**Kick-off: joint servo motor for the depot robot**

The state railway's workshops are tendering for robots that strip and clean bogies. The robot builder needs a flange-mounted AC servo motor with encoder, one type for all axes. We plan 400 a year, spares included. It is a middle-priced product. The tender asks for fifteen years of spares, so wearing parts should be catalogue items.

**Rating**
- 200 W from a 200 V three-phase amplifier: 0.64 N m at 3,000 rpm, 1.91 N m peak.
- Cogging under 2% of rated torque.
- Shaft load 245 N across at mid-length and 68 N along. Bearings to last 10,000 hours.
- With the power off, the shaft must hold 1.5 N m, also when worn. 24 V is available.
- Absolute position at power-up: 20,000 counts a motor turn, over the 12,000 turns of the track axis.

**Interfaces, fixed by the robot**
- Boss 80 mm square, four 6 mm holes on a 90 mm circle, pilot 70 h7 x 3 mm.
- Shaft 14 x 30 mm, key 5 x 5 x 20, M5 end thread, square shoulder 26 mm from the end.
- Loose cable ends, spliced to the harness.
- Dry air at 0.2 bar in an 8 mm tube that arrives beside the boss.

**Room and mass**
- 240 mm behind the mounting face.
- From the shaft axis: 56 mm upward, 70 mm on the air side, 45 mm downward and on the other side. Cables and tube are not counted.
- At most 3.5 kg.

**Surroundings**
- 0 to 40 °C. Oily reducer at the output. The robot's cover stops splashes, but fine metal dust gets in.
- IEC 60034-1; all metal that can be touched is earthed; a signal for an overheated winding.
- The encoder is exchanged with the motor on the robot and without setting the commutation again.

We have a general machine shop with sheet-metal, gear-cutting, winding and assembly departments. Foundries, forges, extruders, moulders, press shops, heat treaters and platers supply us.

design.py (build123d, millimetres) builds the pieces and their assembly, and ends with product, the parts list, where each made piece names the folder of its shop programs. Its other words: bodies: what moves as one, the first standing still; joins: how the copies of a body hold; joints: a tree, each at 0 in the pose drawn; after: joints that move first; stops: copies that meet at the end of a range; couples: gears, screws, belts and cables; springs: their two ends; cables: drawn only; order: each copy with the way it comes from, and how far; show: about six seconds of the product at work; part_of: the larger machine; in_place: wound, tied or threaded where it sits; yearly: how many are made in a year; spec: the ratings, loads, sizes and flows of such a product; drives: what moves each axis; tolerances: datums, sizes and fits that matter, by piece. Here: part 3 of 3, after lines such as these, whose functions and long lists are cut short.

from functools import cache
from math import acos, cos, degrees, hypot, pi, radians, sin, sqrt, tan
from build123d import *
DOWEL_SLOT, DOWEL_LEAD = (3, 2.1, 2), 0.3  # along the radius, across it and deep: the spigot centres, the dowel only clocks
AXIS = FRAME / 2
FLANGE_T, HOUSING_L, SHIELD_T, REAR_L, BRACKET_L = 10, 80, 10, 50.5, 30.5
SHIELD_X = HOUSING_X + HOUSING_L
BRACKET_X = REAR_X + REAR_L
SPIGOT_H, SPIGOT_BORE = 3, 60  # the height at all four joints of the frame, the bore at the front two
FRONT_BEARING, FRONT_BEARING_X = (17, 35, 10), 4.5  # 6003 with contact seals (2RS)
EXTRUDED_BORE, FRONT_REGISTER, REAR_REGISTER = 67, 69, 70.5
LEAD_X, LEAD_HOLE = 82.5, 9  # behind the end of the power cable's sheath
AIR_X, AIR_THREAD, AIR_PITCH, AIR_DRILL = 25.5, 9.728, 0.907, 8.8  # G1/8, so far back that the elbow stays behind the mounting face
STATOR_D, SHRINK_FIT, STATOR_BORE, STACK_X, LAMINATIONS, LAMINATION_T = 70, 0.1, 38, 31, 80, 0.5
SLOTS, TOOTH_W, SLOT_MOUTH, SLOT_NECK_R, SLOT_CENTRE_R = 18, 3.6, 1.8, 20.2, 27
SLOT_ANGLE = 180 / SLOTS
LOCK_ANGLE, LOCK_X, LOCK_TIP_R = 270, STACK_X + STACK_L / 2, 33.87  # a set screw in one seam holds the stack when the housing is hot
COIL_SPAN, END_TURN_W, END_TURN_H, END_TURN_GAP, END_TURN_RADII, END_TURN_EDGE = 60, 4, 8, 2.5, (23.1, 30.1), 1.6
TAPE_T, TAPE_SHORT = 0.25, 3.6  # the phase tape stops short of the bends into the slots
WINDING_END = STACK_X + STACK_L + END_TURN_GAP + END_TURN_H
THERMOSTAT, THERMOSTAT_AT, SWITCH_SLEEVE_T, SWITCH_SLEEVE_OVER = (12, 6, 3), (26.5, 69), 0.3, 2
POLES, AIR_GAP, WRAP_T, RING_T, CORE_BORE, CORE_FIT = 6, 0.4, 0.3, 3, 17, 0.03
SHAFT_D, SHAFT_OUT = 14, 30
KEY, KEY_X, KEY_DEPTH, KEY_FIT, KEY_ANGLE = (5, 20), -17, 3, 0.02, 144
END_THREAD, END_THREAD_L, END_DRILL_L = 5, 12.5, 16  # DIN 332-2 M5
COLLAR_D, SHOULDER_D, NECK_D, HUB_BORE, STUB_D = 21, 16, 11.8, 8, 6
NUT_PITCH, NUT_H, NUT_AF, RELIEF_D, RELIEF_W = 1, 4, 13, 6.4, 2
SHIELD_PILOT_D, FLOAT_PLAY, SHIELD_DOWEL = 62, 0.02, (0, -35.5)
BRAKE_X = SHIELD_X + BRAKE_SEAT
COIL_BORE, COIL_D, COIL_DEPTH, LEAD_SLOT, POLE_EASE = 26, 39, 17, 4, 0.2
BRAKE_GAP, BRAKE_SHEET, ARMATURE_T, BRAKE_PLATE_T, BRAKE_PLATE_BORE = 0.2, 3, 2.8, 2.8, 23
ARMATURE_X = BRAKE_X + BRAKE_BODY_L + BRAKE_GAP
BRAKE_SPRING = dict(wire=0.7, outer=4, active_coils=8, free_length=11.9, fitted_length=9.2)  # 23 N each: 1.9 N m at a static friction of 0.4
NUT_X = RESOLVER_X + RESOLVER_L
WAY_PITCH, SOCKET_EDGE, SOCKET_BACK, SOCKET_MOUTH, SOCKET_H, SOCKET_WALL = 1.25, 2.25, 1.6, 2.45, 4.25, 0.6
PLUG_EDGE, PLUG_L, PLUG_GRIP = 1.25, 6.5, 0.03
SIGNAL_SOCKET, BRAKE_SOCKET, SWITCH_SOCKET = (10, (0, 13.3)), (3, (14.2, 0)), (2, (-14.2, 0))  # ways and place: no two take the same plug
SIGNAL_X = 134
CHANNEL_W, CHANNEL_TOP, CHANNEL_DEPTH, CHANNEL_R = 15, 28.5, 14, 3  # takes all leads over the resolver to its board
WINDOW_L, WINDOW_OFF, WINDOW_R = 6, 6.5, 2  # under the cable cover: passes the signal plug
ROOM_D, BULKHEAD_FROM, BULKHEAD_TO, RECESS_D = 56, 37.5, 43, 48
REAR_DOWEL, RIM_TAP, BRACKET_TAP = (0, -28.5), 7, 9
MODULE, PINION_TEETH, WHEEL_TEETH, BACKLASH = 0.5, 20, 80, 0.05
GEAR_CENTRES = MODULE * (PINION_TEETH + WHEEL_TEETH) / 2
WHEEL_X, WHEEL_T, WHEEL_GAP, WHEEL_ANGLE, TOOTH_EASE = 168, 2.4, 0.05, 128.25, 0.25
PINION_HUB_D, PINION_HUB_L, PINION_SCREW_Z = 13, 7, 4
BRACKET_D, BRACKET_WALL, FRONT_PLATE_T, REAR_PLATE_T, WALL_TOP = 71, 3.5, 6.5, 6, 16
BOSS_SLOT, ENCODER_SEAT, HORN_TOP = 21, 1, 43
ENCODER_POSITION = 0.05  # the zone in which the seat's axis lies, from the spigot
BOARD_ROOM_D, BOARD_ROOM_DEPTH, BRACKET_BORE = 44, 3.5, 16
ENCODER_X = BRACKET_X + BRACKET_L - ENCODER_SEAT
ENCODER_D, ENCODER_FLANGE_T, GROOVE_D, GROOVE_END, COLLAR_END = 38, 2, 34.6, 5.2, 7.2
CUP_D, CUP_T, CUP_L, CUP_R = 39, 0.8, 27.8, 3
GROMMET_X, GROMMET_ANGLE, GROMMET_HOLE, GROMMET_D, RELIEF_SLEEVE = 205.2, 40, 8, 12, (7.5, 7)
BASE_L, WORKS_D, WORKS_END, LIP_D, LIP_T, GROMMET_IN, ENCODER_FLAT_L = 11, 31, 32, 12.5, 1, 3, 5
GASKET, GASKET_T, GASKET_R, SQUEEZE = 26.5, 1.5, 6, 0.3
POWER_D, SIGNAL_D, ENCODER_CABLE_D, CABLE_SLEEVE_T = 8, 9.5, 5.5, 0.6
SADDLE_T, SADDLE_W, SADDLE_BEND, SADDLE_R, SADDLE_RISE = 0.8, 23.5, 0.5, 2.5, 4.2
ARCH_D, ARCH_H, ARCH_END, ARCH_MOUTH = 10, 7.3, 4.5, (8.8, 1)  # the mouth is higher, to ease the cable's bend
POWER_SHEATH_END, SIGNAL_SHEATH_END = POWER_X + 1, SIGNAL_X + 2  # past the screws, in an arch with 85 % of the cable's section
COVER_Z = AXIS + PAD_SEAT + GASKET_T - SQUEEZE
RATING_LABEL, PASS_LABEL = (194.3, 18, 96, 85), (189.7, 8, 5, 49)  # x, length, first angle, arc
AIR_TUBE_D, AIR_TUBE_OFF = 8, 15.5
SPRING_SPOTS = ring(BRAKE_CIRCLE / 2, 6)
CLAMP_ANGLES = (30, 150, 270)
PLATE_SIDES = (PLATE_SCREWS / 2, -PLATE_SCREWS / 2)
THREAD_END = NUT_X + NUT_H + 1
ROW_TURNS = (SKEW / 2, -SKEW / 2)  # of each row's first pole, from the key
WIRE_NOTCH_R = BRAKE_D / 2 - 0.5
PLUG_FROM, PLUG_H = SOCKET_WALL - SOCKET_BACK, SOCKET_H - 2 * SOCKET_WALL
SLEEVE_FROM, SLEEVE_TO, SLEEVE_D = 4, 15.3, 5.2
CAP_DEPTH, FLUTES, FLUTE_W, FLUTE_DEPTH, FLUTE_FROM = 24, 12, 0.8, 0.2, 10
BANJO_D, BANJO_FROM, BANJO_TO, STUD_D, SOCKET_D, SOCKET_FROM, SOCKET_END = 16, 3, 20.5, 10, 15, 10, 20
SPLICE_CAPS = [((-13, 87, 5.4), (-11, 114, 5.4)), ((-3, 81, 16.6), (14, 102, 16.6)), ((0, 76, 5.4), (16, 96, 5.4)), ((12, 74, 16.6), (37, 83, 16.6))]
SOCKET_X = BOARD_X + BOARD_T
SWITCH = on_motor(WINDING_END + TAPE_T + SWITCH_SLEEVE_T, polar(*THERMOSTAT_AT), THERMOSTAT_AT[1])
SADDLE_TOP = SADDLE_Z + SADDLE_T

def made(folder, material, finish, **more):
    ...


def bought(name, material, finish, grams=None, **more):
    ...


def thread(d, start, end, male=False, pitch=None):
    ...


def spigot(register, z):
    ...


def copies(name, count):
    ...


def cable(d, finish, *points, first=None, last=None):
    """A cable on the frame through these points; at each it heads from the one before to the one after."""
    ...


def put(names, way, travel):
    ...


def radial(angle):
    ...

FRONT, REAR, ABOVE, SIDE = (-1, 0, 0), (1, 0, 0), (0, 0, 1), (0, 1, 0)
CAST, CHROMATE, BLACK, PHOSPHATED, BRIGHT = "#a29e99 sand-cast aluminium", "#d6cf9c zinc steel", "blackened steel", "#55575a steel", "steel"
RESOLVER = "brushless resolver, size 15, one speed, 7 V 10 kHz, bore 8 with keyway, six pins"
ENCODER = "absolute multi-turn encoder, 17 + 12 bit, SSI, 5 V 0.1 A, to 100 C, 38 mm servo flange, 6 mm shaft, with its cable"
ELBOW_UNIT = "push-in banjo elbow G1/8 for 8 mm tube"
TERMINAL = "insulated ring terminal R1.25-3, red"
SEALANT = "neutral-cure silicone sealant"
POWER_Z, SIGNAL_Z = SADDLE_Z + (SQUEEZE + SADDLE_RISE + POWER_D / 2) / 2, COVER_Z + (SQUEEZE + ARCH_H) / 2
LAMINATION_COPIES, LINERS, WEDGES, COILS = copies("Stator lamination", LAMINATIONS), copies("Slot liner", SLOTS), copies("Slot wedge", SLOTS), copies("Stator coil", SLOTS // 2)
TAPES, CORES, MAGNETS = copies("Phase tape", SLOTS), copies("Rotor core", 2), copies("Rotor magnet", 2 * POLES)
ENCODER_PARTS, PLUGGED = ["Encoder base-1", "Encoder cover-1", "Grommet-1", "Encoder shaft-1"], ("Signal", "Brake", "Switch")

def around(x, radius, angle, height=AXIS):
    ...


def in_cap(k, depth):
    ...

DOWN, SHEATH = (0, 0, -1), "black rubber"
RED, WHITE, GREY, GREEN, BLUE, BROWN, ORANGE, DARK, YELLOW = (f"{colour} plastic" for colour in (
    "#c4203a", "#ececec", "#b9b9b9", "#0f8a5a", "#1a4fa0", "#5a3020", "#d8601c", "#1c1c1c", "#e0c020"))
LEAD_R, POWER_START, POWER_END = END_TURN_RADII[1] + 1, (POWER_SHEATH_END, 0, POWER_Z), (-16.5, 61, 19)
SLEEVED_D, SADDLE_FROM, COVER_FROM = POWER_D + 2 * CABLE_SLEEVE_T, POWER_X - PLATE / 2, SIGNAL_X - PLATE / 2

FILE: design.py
POWER_CABLE = [
    # The rubber sleeve runs on under the clamp, which squeezes it and the sheath to the arch's size.
    cable(round(SADDLE_RISE + POWER_D / 2 - SQUEEZE, 1), SHEATH, POWER_START, (SADDLE_FROM, 0, POWER_Z), first=FRONT, last=FRONT),
    cable(SLEEVED_D, SHEATH, (SADDLE_FROM - 0.2, 0, POWER_Z + 0.6), (59.5, 0, POWER_Z + 0.6), first=FRONT, last=FRONT),
    cable(POWER_D, SHEATH, (59.5, 0, POWER_Z + 0.4), (42, -3.5, 86), (20, -6, 87), (-1, -4, 85), (-13, 3, 78), (-18.5, 16, 68), (-21.5, 26, 56), (-23, 32, 48), first=FRONT),
    cable(SLEEVED_D, SHEATH, (-23, 32, 48), (-22, 41, 38), (-20, 51, 28), POWER_END),
    # U, V and W, to the outer ends of three neighbouring coils
    cable(2.2, RED, POWER_START, (LEAD_X + 0.5, 1.8, 82), around(LEAD_X + 0.5, 34.5, 87), around(LEAD_X, 33, 80), around(LEAD_X - 1, 33.5, 69), around(LEAD_X - 2.5, LEAD_R, 61), first=REAR),
    cable(2.2, WHITE, POWER_START, (LEAD_X + 1.9, 0, 82.5), around(LEAD_X + 2.2, 34.5, 90), around(LEAD_X + 1.3, LEAD_R + 0.5, 96), around(WINDING_END - 0.5, LEAD_R - 0.5, 100), first=REAR),
    cable(2.2, GREY, POWER_START, (LEAD_X + 0.5, -1.8, 82), around(LEAD_X, 34.5, 93), around(LEAD_X - 1, 33.6, 100), around(LEAD_X - 1.5, 33.6, 118), around(LEAD_X - 2, 33.4, 132),
          around(LEAD_X - 2.5, LEAD_R, 140), first=REAR),
    cable(2.2, GREEN, POWER_START, (83, 0, POWER_Z + 2), (90, 0.3, 86.5), (95.5, 1.6, 85.8), (97.6, 5, 85.2), (95, 8.2, 84.7), (89, PLATE_SIDES[0], SADDLE_TOP + SLEEVE_D / 2), first=REAR, last=FRONT),
    cable(2.2, RED, POWER_END, (-15, 73, 12), in_cap(0, -4), in_cap(0, CAP_DEPTH)),
    cable(2.2, WHITE, POWER_END, (-14, 72, 18), in_cap(1, -4), in_cap(1, CAP_DEPTH)),
    cable(2.2, GREEN, POWER_END, (-10, 69, 11), in_cap(2, -4), in_cap(2, CAP_DEPTH)),
    cable(2.2, GREY, POWER_END, (-7, 68, 17), in_cap(3, -6), in_cap(3, CAP_DEPTH)),
    cable(2.2, GREEN, in_cap(2, CAP_DEPTH), in_cap(2, 10) - (0, 0, 2.3), in_cap(2, -4) - (0, 0, 2.3), (-11, 68, 4), (-21, 73, 9), (-32, 81, 14)),
]
COIL_STEP, COIL_FRONT = 720 / SLOTS, STACK_X - END_TURN_GAP - END_TURN_H
JUMPER_D, CORD_D, LACING_RADII, GLASS = 1.2, 0.5, (21.6, 31.7), "#d9d2b0 plastic"


def jumper(start, arc, radii):
    """A wire in a glass sleeve over the front end turns, from one coil's inner end."""
    steps = round(arc / 20)
    return cable(JUMPER_D, GLASS, *[around(COIL_FRONT + (0.8 if k in (0, steps) else -TAPE_T - JUMPER_D / 2), radii[0] + (radii[1] - radii[0]) * k / steps, start + arc * k / steps)
                                    for k in range(steps + 1)])


def lacing(angle, front, rear):
    """A loop of cord round two end turns and what lies on them."""
    inner, outer = LACING_RADII
    loop = [(front, inner + 1), (front + 1, inner), (rear - 1, inner), (rear, inner + 1), (rear, outer - 1), (rear - 1, outer), (front + 1, outer), (front, outer - 1)]
    return cable(CORD_D, WHITE, *[around(x, radius, angle) for x, radius in loop + loop[:1]])


def plug_end(socket, way):
    """Where a lead enters that way of a plug."""
    ways, (y, z) = socket
    return SOCKET_X + SOCKET_H / 2, y + WAY_PITCH * (way - (ways - 1) / 2), AXIS + z + PLUG_FROM + PLUG_L


def plugged_pair(socket, ways, finish, lane, *start):
    """Two leads along the brake's notch and the channel, then round the board's rim to their plug; lane: how far each lies aside and up."""
    side = 1 if socket[1][0] > 0 else -1
    return [cable(0.9, finish, *[Vector(p) + (0, y, z) for p in (*start, (NUT_X - 16, 0, NOTCH_Z), (NUT_X - 5, 0, NOTCH_Z))],
                  *[around(NUT_X + x + shift, radius, 90 - side * angle) for x, radius, angle in ((-2, 23.5, 8), (-1.2, 21, 20), (1.2, 20.2, 34), (2.8, 19.5, 50))],
                  plug_end(socket, way), last=DOWN) for way, (y, z), shift in zip(ways, lane, (-0.5, 0.5))]


# Every third coil is in series, and the last three meet in the star point
JUMPERS = [jumper(k * COIL_STEP, 3 * COIL_STEP + COIL_SPAN, END_TURN_RADII) for k in range(6)] + [jumper(k * COIL_STEP, COIL_STEP, END_TURN_RADII[:1] * 2) for k in (6, 7)]
LACING = [lacing(SLOT_ANGLE + k * COIL_STEP, front - TAPE_T - CORD_D / 2, rear + TAPE_T + CORD_D / 2)
          for front, rear in ((COIL_FRONT - JUMPER_D, COIL_FRONT + END_TURN_H), (WINDING_END - END_TURN_H, WINDING_END)) for k in range(SLOTS // 2)]
SIGNAL_END, SWITCH_END = (202, -35, 10), tuple((SWITCH * Pos(0, THERMOSTAT[0] / 2, THERMOSTAT[2] / 2)).position)
MARKER = [(206.5, -21, 18), (216.5, -18.5, 18)]  # a marker sleeve on one loose core
WINDOW_X, NOTCH_Z, CORE_Z = SIGNAL_X + WINDOW_OFF, AXIS + WIRE_NOTCH_R, AXIS + CHANNEL_TOP - 1.2
SIGNAL_CABLE = [
    # The cover squeezes the sheath to the arch's height.
    cable(ARCH_H - SQUEEZE, SHEATH, (SIGNAL_SHEATH_END, 0, SIGNAL_Z), (COVER_FROM, 0, SIGNAL_Z), first=FRONT, last=FRONT),
    cable(SIGNAL_D, SHEATH, (COVER_FROM - 0.2, 0, COVER_Z + (SQUEEZE + ARCH_MOUTH[0]) / 2), (108, -1.5, 84.5), (94, -5, 91.5), (82, -11.5, 93), (68, -22, 88), (58, -34, 78), (55, -44, 68),
          (61, -53, 59), (75, -58, 52), (92, -58, 45), (116, -55, 36), (142, -50, 28), (174, -46.5, 19), first=FRONT),
    cable(SIGNAL_D + 2 * CABLE_SLEEVE_T, SHEATH, (174, -46.5, 19), (190, -43, 14), SIGNAL_END),
    # Through window and channel to the signal plug; then the brake's and the thermal switch's leads to theirs
    *[cable(0.9, colour, (SIGNAL_SHEATH_END, 0.4 * y, SIGNAL_Z + way % 2), (WINDOW_X - 0.5, 0.6 * y, COVER_Z + 1 + way % 2), (WINDOW_X + 0.5, 0.9 * y, CORE_Z + 2.5), (WINDOW_X + 3, y, CORE_Z),
            (x - 2.5, y, CORE_Z - 0.3), (x, y, CORE_Z - 3.5), (x, y, z), first=REAR, last=DOWN)
      for way, colour in enumerate((GREEN, GREEN, RED, DARK, YELLOW, BROWN, WHITE, GREY, BLUE, BLUE)) for x, y, z in [plug_end(SIGNAL_SOCKET, way)]],
    *plugged_pair(BRAKE_SOCKET, (0, 2), BROWN, [(0.5, -0.7), (1.3, -0.2)], (BRAKE_X + 9, -0.8, AXIS + COIL_D / 2), (BRAKE_X + 11, -0.4, NOTCH_Z - 2), (BRAKE_X + 16, 0, NOTCH_Z)),
    *plugged_pair(SWITCH_SOCKET, (1, 0), GREY, [(-0.5, -0.7), (-1.3, -0.2)], SWITCH_END, (SWITCH_END[0] + 1, 0.5, NOTCH_Z + 1.8), (SHIELD_X, 0, NOTCH_Z + 0.5), (BRAKE_X, 0, NOTCH_Z)),
    cable(3, WHITE, *MARKER),
    *[cable(1.4, colour, SIGNAL_END, *points) for colour, points in (
        (WHITE, [(212, -25, 9), (224, -17, 10), (234, -18, 15), (241, -29, 20), (254, -39, 22)]),
        (GREY, [(212, -24, 6), (235, -10, 3), (252, -1, 2), (259, 3, 2), (271, 7, 1)]),
        (GREEN, [(212, -28, 6), (223, -29, 3), (238, -36, 2), (266, -30, 1)]),
        (GREEN, [(211, -23, 11), (232, -7, 10), (246, -7, 10), (256, -10, 10)]),
        (BLUE, [(208, -29, 14), (220, -28, 18), (235, -19, 14)]),
        (RED, [(211, -25, 13), (228, -25, 14), (236, -18, 12)]),
        (BROWN, [(211, -29, 5), (220, -33, 2), (214, -49, 1), (198, -63, 1)]),
        (DARK, [(202, -26, 15), (204, -22, 17.5), *MARKER, (219, -21, 18), (217, -25, 18)]),
        (BLUE, [(207, -24, 9), (204, 5, 13), (206, 29, 20), (213, 39, 22), (223, 33, 20)]),
        (YELLOW, [(210, -25, 7), (220, -12, 7)]))],
]
ENCODER_Z, ENCODER_END = AXIS + GEAR_CENTRES, (192, -24, 3)
ENCODER_CABLE = [
    cable(ENCODER_CABLE_D, SHEATH, *[around(GROMMET_X, radius, GROMMET_ANGLE, ENCODER_Z) for radius in (WORKS_D / 2, CUP_D / 2 + 4, CUP_D / 2 + RELIEF_SLEEVE[1] + 1)],
          (201, 25, 84), (195, 30, 81), (192, 34, 71), (191, 36, 55), (196, 33, 36), (208, 27, 20),
          (224, 30, 10), (234, 42, 15), (235, 40, 32), (229, 25, 45), (233, 11, 48), (245, 2, 38), (249, 6, 22), (250, 23, 12), (251, 41, 17), (255, 45, 29), (259, 33, 34),
          (261, 19, 22), (251, 8, 7), (228, 3, 3), (205, -8, 3), ENCODER_END, first=radial(GROMMET_ANGLE)),
    *[cable(1.2, colour, ENCODER_END, (190, -36, 2), (198, -46, 3), *[(x, -48 + 0.8 * cos(radians(120 * k + 18 * x)), x / 4 - 47 + 0.8 * sin(radians(120 * k + 18 * x))) for x in range(205, 246, 5)])
      for k, colour in enumerate((BROWN, BLUE, WHITE))],
    *[cable(1.2, colour, ENCODER_END, *points) for colour, points in (
        (BLUE, [(192, -38, 1), (199, -51, 1), (202, -62, 1), (209, -72, 1)]),
        (WHITE, [(188, -38, 1), (188, -49, 2), (186, -58, 4), (197, -72, 5)]),
        (ORANGE, [(181, -36, 1), (175, -48, 2), (177, -57, 3), (186, -72, 3)]),
        (WHITE, [(179, -35, 1), (173, -48, 2), (175, -57, 3), (180, -66, 3)]),
        (GREY, [(178, -31, 1), (163, -39, 1), (156, -54, 1), (157, -62, 1)]))],
]

product = {
    "name": "AC servo motor, 200 W, with brake, resolver and geared encoder",
    "yearly": 400,
    "part_of": "industrial robot",
    "pieces": {
        "Front flange": made("front_flange", "aluminium A356", CAST),
        "Stator housing": made("stator_housing", "aluminium 6063-T6", "aluminium"),
        "Rear shield": made("rear_shield", "aluminium A356", CAST),
        "Rear housing": made("rear_housing", "aluminium A356", CAST),
        "Encoder bracket": made("encoder_bracket", "aluminium A356", CAST),
        "Stator lamination": made("stator_lamination", "electrical steel M400-50A", BRIGHT),
        "Slot liner": made("slot_liner", "PET", "white plastic"),
        "Slot wedge": made("slot_wedge", "PET", "white plastic"),
        "Motor shaft": made("motor_shaft", "steel C45", BRIGHT, threads=[thread(HUB_BORE, (0, 0, NUT_X - 0.5), (0, 0, THREAD_END), True, NUT_PITCH),
                                                                         thread(END_THREAD, (0, 0, -SHAFT_OUT), (0, 0, END_THREAD_L - SHAFT_OUT))]),
        "Rotor core": made("rotor_core", "steel C45", BRIGHT),
        "Balance ring": made("balance_ring", "brass C360", "brass"),
        "Brake body": made("brake_body", "mild steel S235", "zinc steel"),
        "Brake armature": made("brake_armature", "mild steel S235", BLACK),
        "Brake plate": made("brake_plate", "mild steel S235", BLACK),
        "Brake spacer": made("brake_spacer", "free-cutting steel 11SMnPb30", BRIGHT),
        "Brake spring": made("brake_spring", "spring steel", PHOSPHATED),
        "Brake disc": made("brake_disc", "steel DC01", PHOSPHATED),
        "Brake hub": made("brake_hub", "steel C45", BLACK),
        "Pinion": made("pinion", "case-hardening steel 16MnCr5", BRIGHT),
        "Fixed wheel": made("fixed_wheel", "steel C45", BRIGHT),
        "Sprung wheel": made("sprung_wheel", "steel C45", BRIGHT),
        "Gear spring": made("gear_spring", "spring steel", BRIGHT),
        "Connection board": made("connection_board", "FR4", "green plastic"),
        "Encoder clamp": made("encoder_clamp", "steel DC01", CHROMATE),
        "Cable clamp": made("cable_clamp", "steel DC01", CHROMATE),
        "Cable cover": made("cable_cover", "aluminium 6061-T6", "#b0b0ad aluminium"),
        "Gasket": made("gasket", "rubber NBR", "black rubber"),
        "Nameplate": made("nameplate", "aluminium 1050-H14", "#ece8dc paint"),
        "Stator coil": bought("enamelled copper wire 0.53 mm, class F, 76 turns, 200 V 1.2 A", "copper", "copper", 25),
        "Phase tape": bought("glass-cloth tape, class F, half lapped to 0.25 mm", "glass fibre", GLASS),
        "Thermal switch": bought("bimetal thermal switch 130 C, 24 V 1 A, normally closed", "PBT-GF30", "white plastic", 1),
        "Switch sleeve": bought("polyester shrink cap, 0.3 wall, 4 kV", "PET", "white plastic"),
        "Rotor magnet": bought("samarium-cobalt loaf magnet 20 x 16 x 4.3, crown R12, Sm2Co17, Br 1.05 T", "samarium cobalt", "#5c5e62 steel", 8.8),
        "Rotor wrap": bought("glass-fibre banding tape in epoxy, 0.3 mm", "glass fibre", GLASS, 6),

        "Brake coil": bought("potted brake coil 24 V 10 W, 38.8 x 26.2 x 16.5", "copper", "copper", 53),
        "Brake lining": bought("ground friction lining ring 39 x 30 x 1", "phenolic laminate", "#5a4632 plastic", 1),
        "Resolver stator": bought(RESOLVER, "steel", BRIGHT, 52),
        "Resolver rotor": bought(RESOLVER, "steel", "copper", 25),
        "Encoder base": bought(ENCODER, "aluminium 6061-T6", "aluminium", 70),
        "Encoder cover": bought(ENCODER, "aluminium 1050-H14", "#d5202f paint", 10),
        "Grommet": bought(ENCODER, "rubber", "black rubber", 1),
        "Encoder shaft": bought(ENCODER, "stainless steel 303", "stainless steel", 9),
        "Front bearing inner ring": {"bought": "BEARING 6003"},
        "Front bearing outer ring": {"bought": "BEARING 6003"},
        "Rear bearing inner ring": {"bought": "BEARING 6201"},
        "Rear bearing outer ring": {"bought": "BEARING 6201"},
        "Bore circlip": bought("circlip DIN 472 35 x 1.5", "spring steel", BLACK, flexible=True),
        "Shaft circlip": bought("circlip DIN 471 17 x 1", "spring steel", BLACK, flexible=True),
        "Wheel circlip": bought("circlip DIN 471 10 x 1", "spring steel", BLACK, flexible=True),
        "Wave washer": bought("wave spring washer for a 32 mm bearing seat, 3 mm free height, 60 N", "spring steel", BLACK, flexible=True),
        "Shaft seal": bought("radial shaft seal 17 x 28 x 5 with dust lip, NBR", "rubber NBR", "black rubber", 3),
        "Output key": bought("parallel key DIN 6885 A 5 x 5 x 20", "steel C45", BRIGHT),
        "Core key": bought("parallel key DIN 6885 A 5 x 5 x 36", "steel C45", BRIGHT),
        "Hub key": bought("parallel key DIN 6885 A 2 x 2 x 20", "steel C45", BRIGHT),
        "Dowel": {"bought": "ISO2338 2x6"},
        "Stop pin": bought("slotted spring pin ISO 8752 2 x 4", "spring steel", BLACK),
        "Shaft nut": {"bought": "ISO4035 M8x1"},
        "Tie screw": {"bought": "ISO4762 M4x90", "finish": BLACK},
        "Housing screw": {"bought": "ISO4762 M4x12", "finish": BLACK},
        "Bracket screw": {"bought": "ISO4762 M4x14", "finish": BLACK},
        "Brake screw": {"bought": "ISO4762 M3x35", "finish": BLACK},
        "Resolver screw": {"bought": "ISO4762 M2.5x6", "finish": BLACK},
        "Pinion screw": {"bought": "ISO4026 M3x4", "finish": BLACK},
        "Wheel screw": {"bought": "ISO4026 M3x6", "finish": BLACK},
        "Stator screw": {"bought": "ISO4026 M3x6", "finish": BLACK},
        "Clamp screw": {"bought": "ISO7045 M2.5x10", "finish": CHROMATE},
        "Clamp washer": {"bought": "DIN137 M2.5", "finish": CHROMATE},
        "Saddle screw": {"bought": "ISO7045 M3x8", "finish": BLACK},
        "Cover screw": {"bought": "ISO7045 M3x16", "finish": BLACK},
        "Lock washer": bought("serrated lock washer DIN 6798 A, 3.2 x 6 x 0.4", "spring steel", "zinc steel"),
        "Gasket stop": bought("shim ring DIN 988 3 x 6 x 1.2, zinc-plated", "steel", "zinc steel"),
        "Power sealant": bought(SEALANT, "silicone", "black rubber"),
        "Signal sealant": bought(SEALANT, "silicone", "black rubber"),
        "Signal socket": bought("socket JST SM10B-GHS-TB, 10 ways, 50 V 1 A", "PA6", "white plastic", 0.3),
        "Signal plug": bought("keyed, latching plug JST GHR-10V-S, 10 ways, 50 V 1 A", "PA6", "white plastic", 0.2),
        "Brake socket": bought("socket JST SM03B-GHS-TB, 3 ways, 50 V 1 A", "PA6", "white plastic", 0.1),
        "Brake plug": bought("keyed, latching plug JST GHR-03V-S, 3 ways, 50 V 1 A", "PA6", "white plastic", 0.1),
        "Switch socket": bought("socket JST SM02B-GHS-TB, 2 ways, 50 V 1 A", "PA6", "white plastic", 0.1),
        "Switch plug": bought("keyed, latching plug JST GHR-02V-S, 2 ways, 50 V 1 A", "PA6", "white plastic", 0.1),
        "Lead bush": bought("insulating bush for a 9 mm hole, bore 7.6", "PA6", "white plastic"),
        "Shield bush": bought("insulating bush for a 7.4 mm hole, bore 6", "PA6", "white plastic"),
        "Rating label": bought("self-adhesive foil label 18 x 29", "PET", "#b9aaa6 plastic"),
        "Inspection label": bought("self-adhesive film label 8 x 17", "PET", "#1e8fd5 plastic"),
        "Earth terminal": bought(TERMINAL, "copper", "tin"),
        "Terminal sleeve": bought(TERMINAL, "PVC", "#e0263a plastic"),
        "Splice cap": bought("closed-end splice cap, yellow, 600 V 20 A", "PVC", "#f2d616 plastic", 1.5),
        "Elbow stud": bought(ELBOW_UNIT, "brass", "nickel", threads=[thread(AIR_THREAD, (0, 0, 0), (0, 0, -5), True, AIR_PITCH)]),
        "Elbow body": bought(ELBOW_UNIT, "PBT-GF30", "black plastic"),
        "Elbow ring": bought(ELBOW_UNIT, "stainless steel 304", "stainless steel"),
        "Elbow collar": bought(ELBOW_UNIT, "acetal (POM)", "black plastic"),
        "Air tube": bought("polyurethane air tube 8 x 5", "TPU", "black plastic", tube=AIR_TUBE_D),
    },
    # The brake disc floats along its spline, and the sprung wheel turns a little on its journal; each is listed with its shaft
    "bodies": {
        "frame": ["Front flange-1"],
        "rotor": ["Motor shaft-1", "Output key-1", "Core key-1", *CORES, *copies("Balance ring", 2), *MAGNETS, "Rotor wrap-1", "Front bearing inner ring-1", "Shaft circlip-1",
                  "Rear bearing inner ring-1", "Hub key-1", "Brake hub-1", "Brake disc-1", *copies("Brake lining", 2), "Resolver rotor-1", "Shaft nut-1", "Pinion-1", "Pinion screw-1"],
        "armature": ["Brake armature-1"],
        "encoder rotor": ["Encoder shaft-1", "Fixed wheel-1", "Sprung wheel-1", *copies("Gear spring", 2), "Wheel circlip-1", "Stop pin-1", "Wheel screw-1"],
    },
    "joins": [
        # The saddle screws go in dry: lug, clamp, both stops and four serrated washers bond the earth to the housing's bare spot faces.
        # The housing's end faces are bare too: the tie screws clamp flange and shield on them, which earths all four castings.
        *[[a, b, "glue"] for a, b in zip(LAMINATION_COPIES, LAMINATION_COPIES[1:])],
        *[[name, "Stator housing-1", "press"] for name in LAMINATION_COPIES],
        # The dip varnish sets liners, wedges, coils, tapes and the thermal switch.
        *[[name, "Stator lamination-1", "glue"] for name in LINERS],
        *[[name, LINERS[k], "glue"] for k, name in enumerate(WEDGES)],
        *[[name, LINERS[2 * k], "glue"] for k, name in enumerate(COILS)],
        *[[name, COILS[k // 2], "glue"] for k, name in enumerate(TAPES)],
        ["Switch sleeve-1", TAPES[3], "glue"],
        ["Thermal switch-1", "Switch sleeve-1", "glue"],
        *[[name, "Motor shaft-1", "press"] for name in (*CORES, *copies("Balance ring", 2), "Front bearing inner ring-1", "Rear bearing inner ring-1", "Output key-1", "Core key-1", "Hub key-1")],
        *[[name, CORES[k // POLES], "glue"] for k, name in enumerate(MAGNETS)],
        *[[name, core, "glue"] for name, core in zip(copies("Balance ring", 2), CORES)],
        ["Rotor wrap-1", "Rotor magnet-1", "glue"],
        ["Shaft seal-1", "Front flange-1", "press"],
        ["Bore circlip-1", "Front flange-1", "snap"],
        ["Shaft circlip-1", "Motor shaft-1", "snap"],
        ["Wheel circlip-1", "Fixed wheel-1", "snap"],
        ["Stop pin-1", "Fixed wheel-1", "press"],
        # The dowels are m6 in H7, a light tap fit, and are shut in by the next casting
        *[[f"Dowel-{k + 1}", name, "press"] for k, name in enumerate(("Front flange-1", "Stator housing-1", "Rear shield-1", "Rear housing-1"))],
        ["Brake coil-1", "Brake body-1", "glue"],
        *[[name, "Brake disc-1", "glue"] for name in copies("Brake lining", 2)],
        ["Connection board-1", "Resolver stator-1", "solder"],
        *[[f"{name} socket-1", "Connection board-1", "solder"] for name in PLUGGED],
        *[[f"{name} plug-1", f"{name} socket-1", "press"] for name in PLUGGED],  # each is held by its own latch
        ["Rating label-1", "Encoder cover-1", "glue"],
        ["Inspection label-1", "Encoder cover-1", "glue"],
        ["Nameplate-1", "Stator housing-1", "glue"],
        ["Lead bush-1", "Stator housing-1", "glue"],
        ["Shield bush-1", "Rear shield-1", "glue"],
        ["Power sealant-1", "Cable clamp-1", "glue"],
        ["Signal sealant-1", "Cable cover-1", "glue"],
        ["Elbow ring-1", "Elbow body-1", "press"],
        ["Elbow collar-1", "Elbow ring-1", "press"],  # captive in the ring, where it slides to let the tube go
        ["Air tube-1", "Elbow body-1", "press"],  # gripped by the elbow's collet
    ],
    "joints": [
        {"name": "motor", "type": "hinge", "on": "frame", "moves": "rotor", "at": [FRONT_BEARING_X, 0, AXIS], "axis": [1, 0, 0], "after": {"brake": BRAKE_GAP}},
        {"name": "brake", "type": "slide", "on": "frame", "moves": "armature", "at": [ARMATURE_X, 0, AXIS], "axis": [-1, 0, 0], "range": [0, BRAKE_GAP]},
        {"name": "encoder", "type": "hinge", "on": "frame", "moves": "encoder rotor", "at": [ENCODER_X, 0, AXIS + GEAR_CENTRES], "axis": [1, 0, 0]},
    ],
    "stops": [{"joint": "brake", "at": 0, "between": ["Brake armature-1", "Brake lining-1"]},
              {"joint": "brake", "at": BRAKE_GAP, "between": ["Brake armature-1", "Brake body-1"]}],
    "couples": [{"follows": "encoder", "drive": "motor", "ratio": -PINION_TEETH / WHEEL_TEETH, "between": ["Fixed wheel-1", "Pinion-1"]}],
    "springs": [{"copy": f"Brake spring-{k + 1}", "from": ["frame", [ARMATURE_X - BRAKE_SPRING["fitted_length"], y, AXIS + z]], "to": ["armature", [ARMATURE_X, y, AXIS + z]]}
                for k, (y, z) in enumerate(SPRING_SPOTS)],
    # Hot, the brake coil pulls 250 N over the new gap against 138 N of springs, and still frees a brake that has worn to 0.4 (0.35 at 21.6 V).
    "drives": [{"joint": "motor", "by": ["Stator coil-1", "Rotor magnet-1"], "rated": 0.64, "peak": 1.91, "speed": 3000 * 6, "brake": True}],
    # Supply, all from the robot's controller, which holds the fuses, and whose stop circuit cuts the first two:
    #   amplifier, 200 V three-phase, 1.2 A rated and 3.6 A peak: power cable, 4 x 0.75 mm2, to coils U, V, W and the earth terminal
    #   brake output, 24 V 0.42 A: signal cable, two blue cores, either way round, by the connection board and the brake plug to the brake coil
    #   resolver input, 7 V 10 kHz 50 mA: signal cable, six cores (R1 red, R2 black, S1 yellow, S3 brown, S2 white, S4 grey), by the board to the resolver's pins
    #   thermal switch input, 24 V 10 mA: signal cable, two green cores, by the board and the switch plug
    #   encoder input, 5 V 0.1 A: the encoder's own cable, with supply, clock, data, preset and direction; 32768 counts a motor turn, absolute over 16384 turns
    # Purge air, 0.2 bar: elbow, front winding room, the stack's seams, the shield's vents, outside the brake, the lead channel, and out through the bracket's bore.
    # The elbow is the narrowest place; about 0.01 bar stands across the rear bearing.
    # Where a plate squeezes a cable it is drawn round, at its squeezed height; the loose ends are spliced to the robot's harness
    "cables": [*POWER_CABLE, *JUMPERS, *LACING, *SIGNAL_CABLE, *ENCODER_CABLE],
    "order": [
        put("Front flange-1", REAR, 30),
        put(["Front bearing outer ring-1", "Front bearing inner ring-1"], REAR, 20),
        put("Bore circlip-1", REAR, 10),
        put("Dowel-1", REAR, 10),
        {"group": "rotor", "steps": [
            {"put": ["Motor shaft-1"]},
            put("Balance ring-1", REAR, 150), put("Core key-1", radial(KEY_ANGLE), 10),
            put(CORES[0], REAR, 150), put(CORES[1], REAR, 130), put("Balance ring-2", REAR, 110),
            # The magnets over the key are north poles.
            *[put(name, radial(KEY_ANGLE + ROW_TURNS[k // POLES] + 360 / POLES * k), 15) for k, name in enumerate(MAGNETS)],
            {"put": ["Rotor wrap-1"], "in_place": "wound"},
            put(["Rear bearing outer ring-1", "Rear bearing inner ring-1"], REAR, 90),
            put("Hub key-1", radial(KEY_ANGLE), 10)]},
        put("@rotor", REAR, 55),
        put("Shaft circlip-1", FRONT, 40),
        put("Shaft seal-1", FRONT, 40),
        put("Output key-1", radial(KEY_ANGLE), 10),
        {"group": "sleeved switch", "steps": [{"put": ["Thermal switch-1"]}, put("Switch sleeve-1", radial(THERMOSTAT_AT[1] - 90), 20)]},
        {"group": "stack", "steps": [
            {"put": [LAMINATION_COPIES[0]]},
            *[put(name, REAR, 5) for name in LAMINATION_COPIES[1:]],
            put(LINERS, REAR, 50),
            put(WEDGES, REAR, 50),  # the inserting tool draws them in together with the coils
            *[{"put": [name], "in_place": "wound"} for name in (*COILS, *TAPES)],
            put("@sleeved switch", REAR, 10)]},
        {"group": "stator", "steps": [
            {"put": ["Stator housing-1"]}, put("@stack", REAR, 75), put("Stator screw-1", radial(LOCK_ANGLE), 10), put("Dowel-2", REAR, 10),
            # The power cable is joined to the winding and clamped while the housing's end is open.
            put("Lead bush-1", ABOVE, 10), put(copies("Lock washer", 2), ABOVE, 10), put("Gasket-1", ABOVE, 10), put(copies("Gasket stop", 2), ABOVE, 10),
            {"put": ["Power sealant-1"], "in_place": "poured"},
            put("Cable clamp-1", ABOVE, 15), put(["Earth terminal-1", "Terminal sleeve-1"], ABOVE, 10),
            put(copies("Lock washer", 4)[2:], ABOVE, 10), put(copies("Saddle screw", 2), ABOVE, 20)]},
        put("@stator", REAR, 170),
        put("Rear shield-1", REAR, 90),
        put(copies("Tie screw", 4), REAR, 95),
        put(["Dowel-3", "Shield bush-1"], REAR, 10),
        put("Wave washer-1", REAR, 80),
        {"group": "magnet", "steps": [{"put": ["Brake body-1"]}, put("Brake coil-1", REAR, 20)]},
        put("@magnet", REAR, 80),
        put(copies("Brake spring", 6), REAR, 15),
        put("Brake armature-1", REAR, 60),
        put("Brake hub-1", REAR, 60),
        {"group": "lined disc", "steps": [{"put": ["Brake disc-1"]}, put("Brake lining-1", FRONT, 5), put("Brake lining-2", REAR, 5)]},
        put("@lined disc", REAR, 60),
        put(copies("Brake spacer", 3), REAR, 10),
        put("Brake plate-1", REAR, 55),
        put(copies("Brake screw", 3), REAR, 40),
        # The brake's and the switch's plugs lie along the shaft, and come out through the resolver's empty seat.
        put("Rear housing-1", REAR, 80),
        put(copies("Housing screw", 4), REAR, 55),
        # The signal cable's plug goes down through gasket and window, and lies ready in the channel.
        put("Gasket-2", ABOVE, 10),
        put(copies("Gasket stop", 4)[2:], ABOVE, 10),
        {"put": ["Signal sealant-1"], "in_place": "poured"},
        put("Cable cover-1", ABOVE, 15),
        put(copies("Cover screw", 2), ABOVE, 20),
        {"group": "board", "steps": [{"put": ["Connection board-1"]}, put([f"{name} socket-1" for name in PLUGGED], REAR, 10)]},
        {"group": "resolver", "steps": [{"put": ["Resolver stator-1", "Resolver rotor-1"]}, put("@board", REAR, 10)]},
        put("@resolver", REAR, 45),
        put(copies("Resolver screw", 3), REAR, 15),
        put("Shaft nut-1", REAR, 30),
        *[{"put": [f"{name} plug-1"], "path": [[0, 0, SOCKET_MOUTH - PLUG_FROM + 0.3], [10, 0, 0]]} for name in PLUGGED],
        # Keys and dowels bring the resolver's zero to a north pole. With the brake lifted and direct current from U to V, its stator is trimmed in its slots and screwed tight.
        put("Pinion-1", REAR, 25),
        put("Pinion screw-1", radial(KEY_ANGLE), 10),
        put("Dowel-4", REAR, 10),
        put("Encoder bracket-1", REAR, 30),
        put(copies("Bracket screw", 4), REAR, 40),
        {"group": "split wheel", "steps": [
            # The springs drop in slack. A peg winds the sprung wheel on, and the stop pin keeps it so; it is drawn wound from the start
            {"put": ["Fixed wheel-1"]}, put(copies("Gear spring", 2), REAR, 5), put("Sprung wheel-1", REAR, 10), put("Wheel circlip-1", REAR, 10), put("Stop pin-1", REAR, 10)]},
        {"group": "encoder", "steps": [
            {"put": ENCODER_PARTS},
            *[put(name, radial(first + arc / 2), 10) for name, (_, _, first, arc) in (("Rating label-1", RATING_LABEL), ("Inspection label-1", PASS_LABEL))],
            put("@split wheel", FRONT, 20),
            put("Wheel screw-1", radial(WHEEL_ANGLE), 10)]},
        # Teeth, journal and springs get a tacky synthetic gear grease, NLGI 2; the teeth get it again at each service of the robot.
        # Going into mesh, the pinion's teeth lift the sprung wheel off its stop pin.
        {"put": ["@encoder"], "path": [[ENCODER_SEAT + 0.2, 0, 0], [0, 0, 45]]},
        *[{"put": [name], "path": [[0.2, 0, 0], [v * 5 for v in radial(a)], [10, 0, 0]]} for name, a in zip(copies("Encoder clamp", 3), CLAMP_ANGLES)],
        put(copies("Clamp washer", 3), REAR, 35),
        put(copies("Clamp screw", 3), REAR, 35),
        put("Nameplate-1", ABOVE, 10),
        put(["Elbow stud-1", "Elbow body-1", "Elbow ring-1", "Elbow collar-1"], SIDE, 15),
        put("Air tube-1", FRONT, 20),
        *[put(name, (Vector(tip) - Vector(mouth)).normalized(), 15) for name, (mouth, tip) in zip(copies("Splice cap", 4), SPLICE_CAPS)],
    ],
    # The frame's four spigots and the encoder's seat set the centre distance of the gears.
    "tolerances": {
        "Front flange": {"features": [spigot(FRONT_REGISTER, FLANGE_T + SPIGOT_H / 2)]},
        "Rear shield": {"features": [spigot(REAR_REGISTER, -SPIGOT_H / 2), spigot(SHIELD_PILOT_D, SHIELD_T + SPIGOT_H / 2)]},
        "Encoder bracket": {"datums": [[(RECESS_D + BRACKET_D) / 4, 0, 0], spigot(RECESS_D, -SPIGOT_H / 2)["at"], [DOWEL_SLOT[1] / 2, REAR_DOWEL[1], DOWEL_SLOT[2] / 2]],
                            "features": [spigot(RECESS_D, -SPIGOT_H / 2),
                                         {"at": [0, GEAR_CENTRES, BRACKET_L - ENCODER_SEAT / 2], "d": ENCODER_D, "size": "H9", "position": ENCODER_POSITION}]},
    },
    "show": [{"move": {"brake": BRAKE_GAP}, "seconds": 0.5}, {"move": {"motor": 1440}, "seconds": 3}, {"move": {"motor": 720}, "seconds": 2}, {"move": {"brake": 0}, "seconds": 0.5}],
    "spec": {"grams": 3000, "volts": 200, "watts": 200, "mates": [["Front flange-1", "PCD 90"], ["Motor shaft-1", "M5"]],
             "flows": [{"of": "air", "bar": 0.2, "in": [AIR_X - SOCKET_END, AXIS + AIR_TUBE_OFF, AXIS], "out": [BRACKET_X + FRONT_PLATE_T - 1, 0, AXIS - (BRACKET_BORE + PINION_HUB_D) / 4], "bore": 2}],
             "loads": [{"on": "Motor shaft-1", "newtons": 245, "way": [0, 0, -1], "at": [-SHAFT_OUT / 2, 0, AXIS]},
                       {"on": "Motor shaft-1", "newtons": 68, "way": [1, 0, 0], "at": [-SHAFT_OUT, 0, AXIS]},
                       {"joint": "motor", "newton_metres": 1.91}]},
}
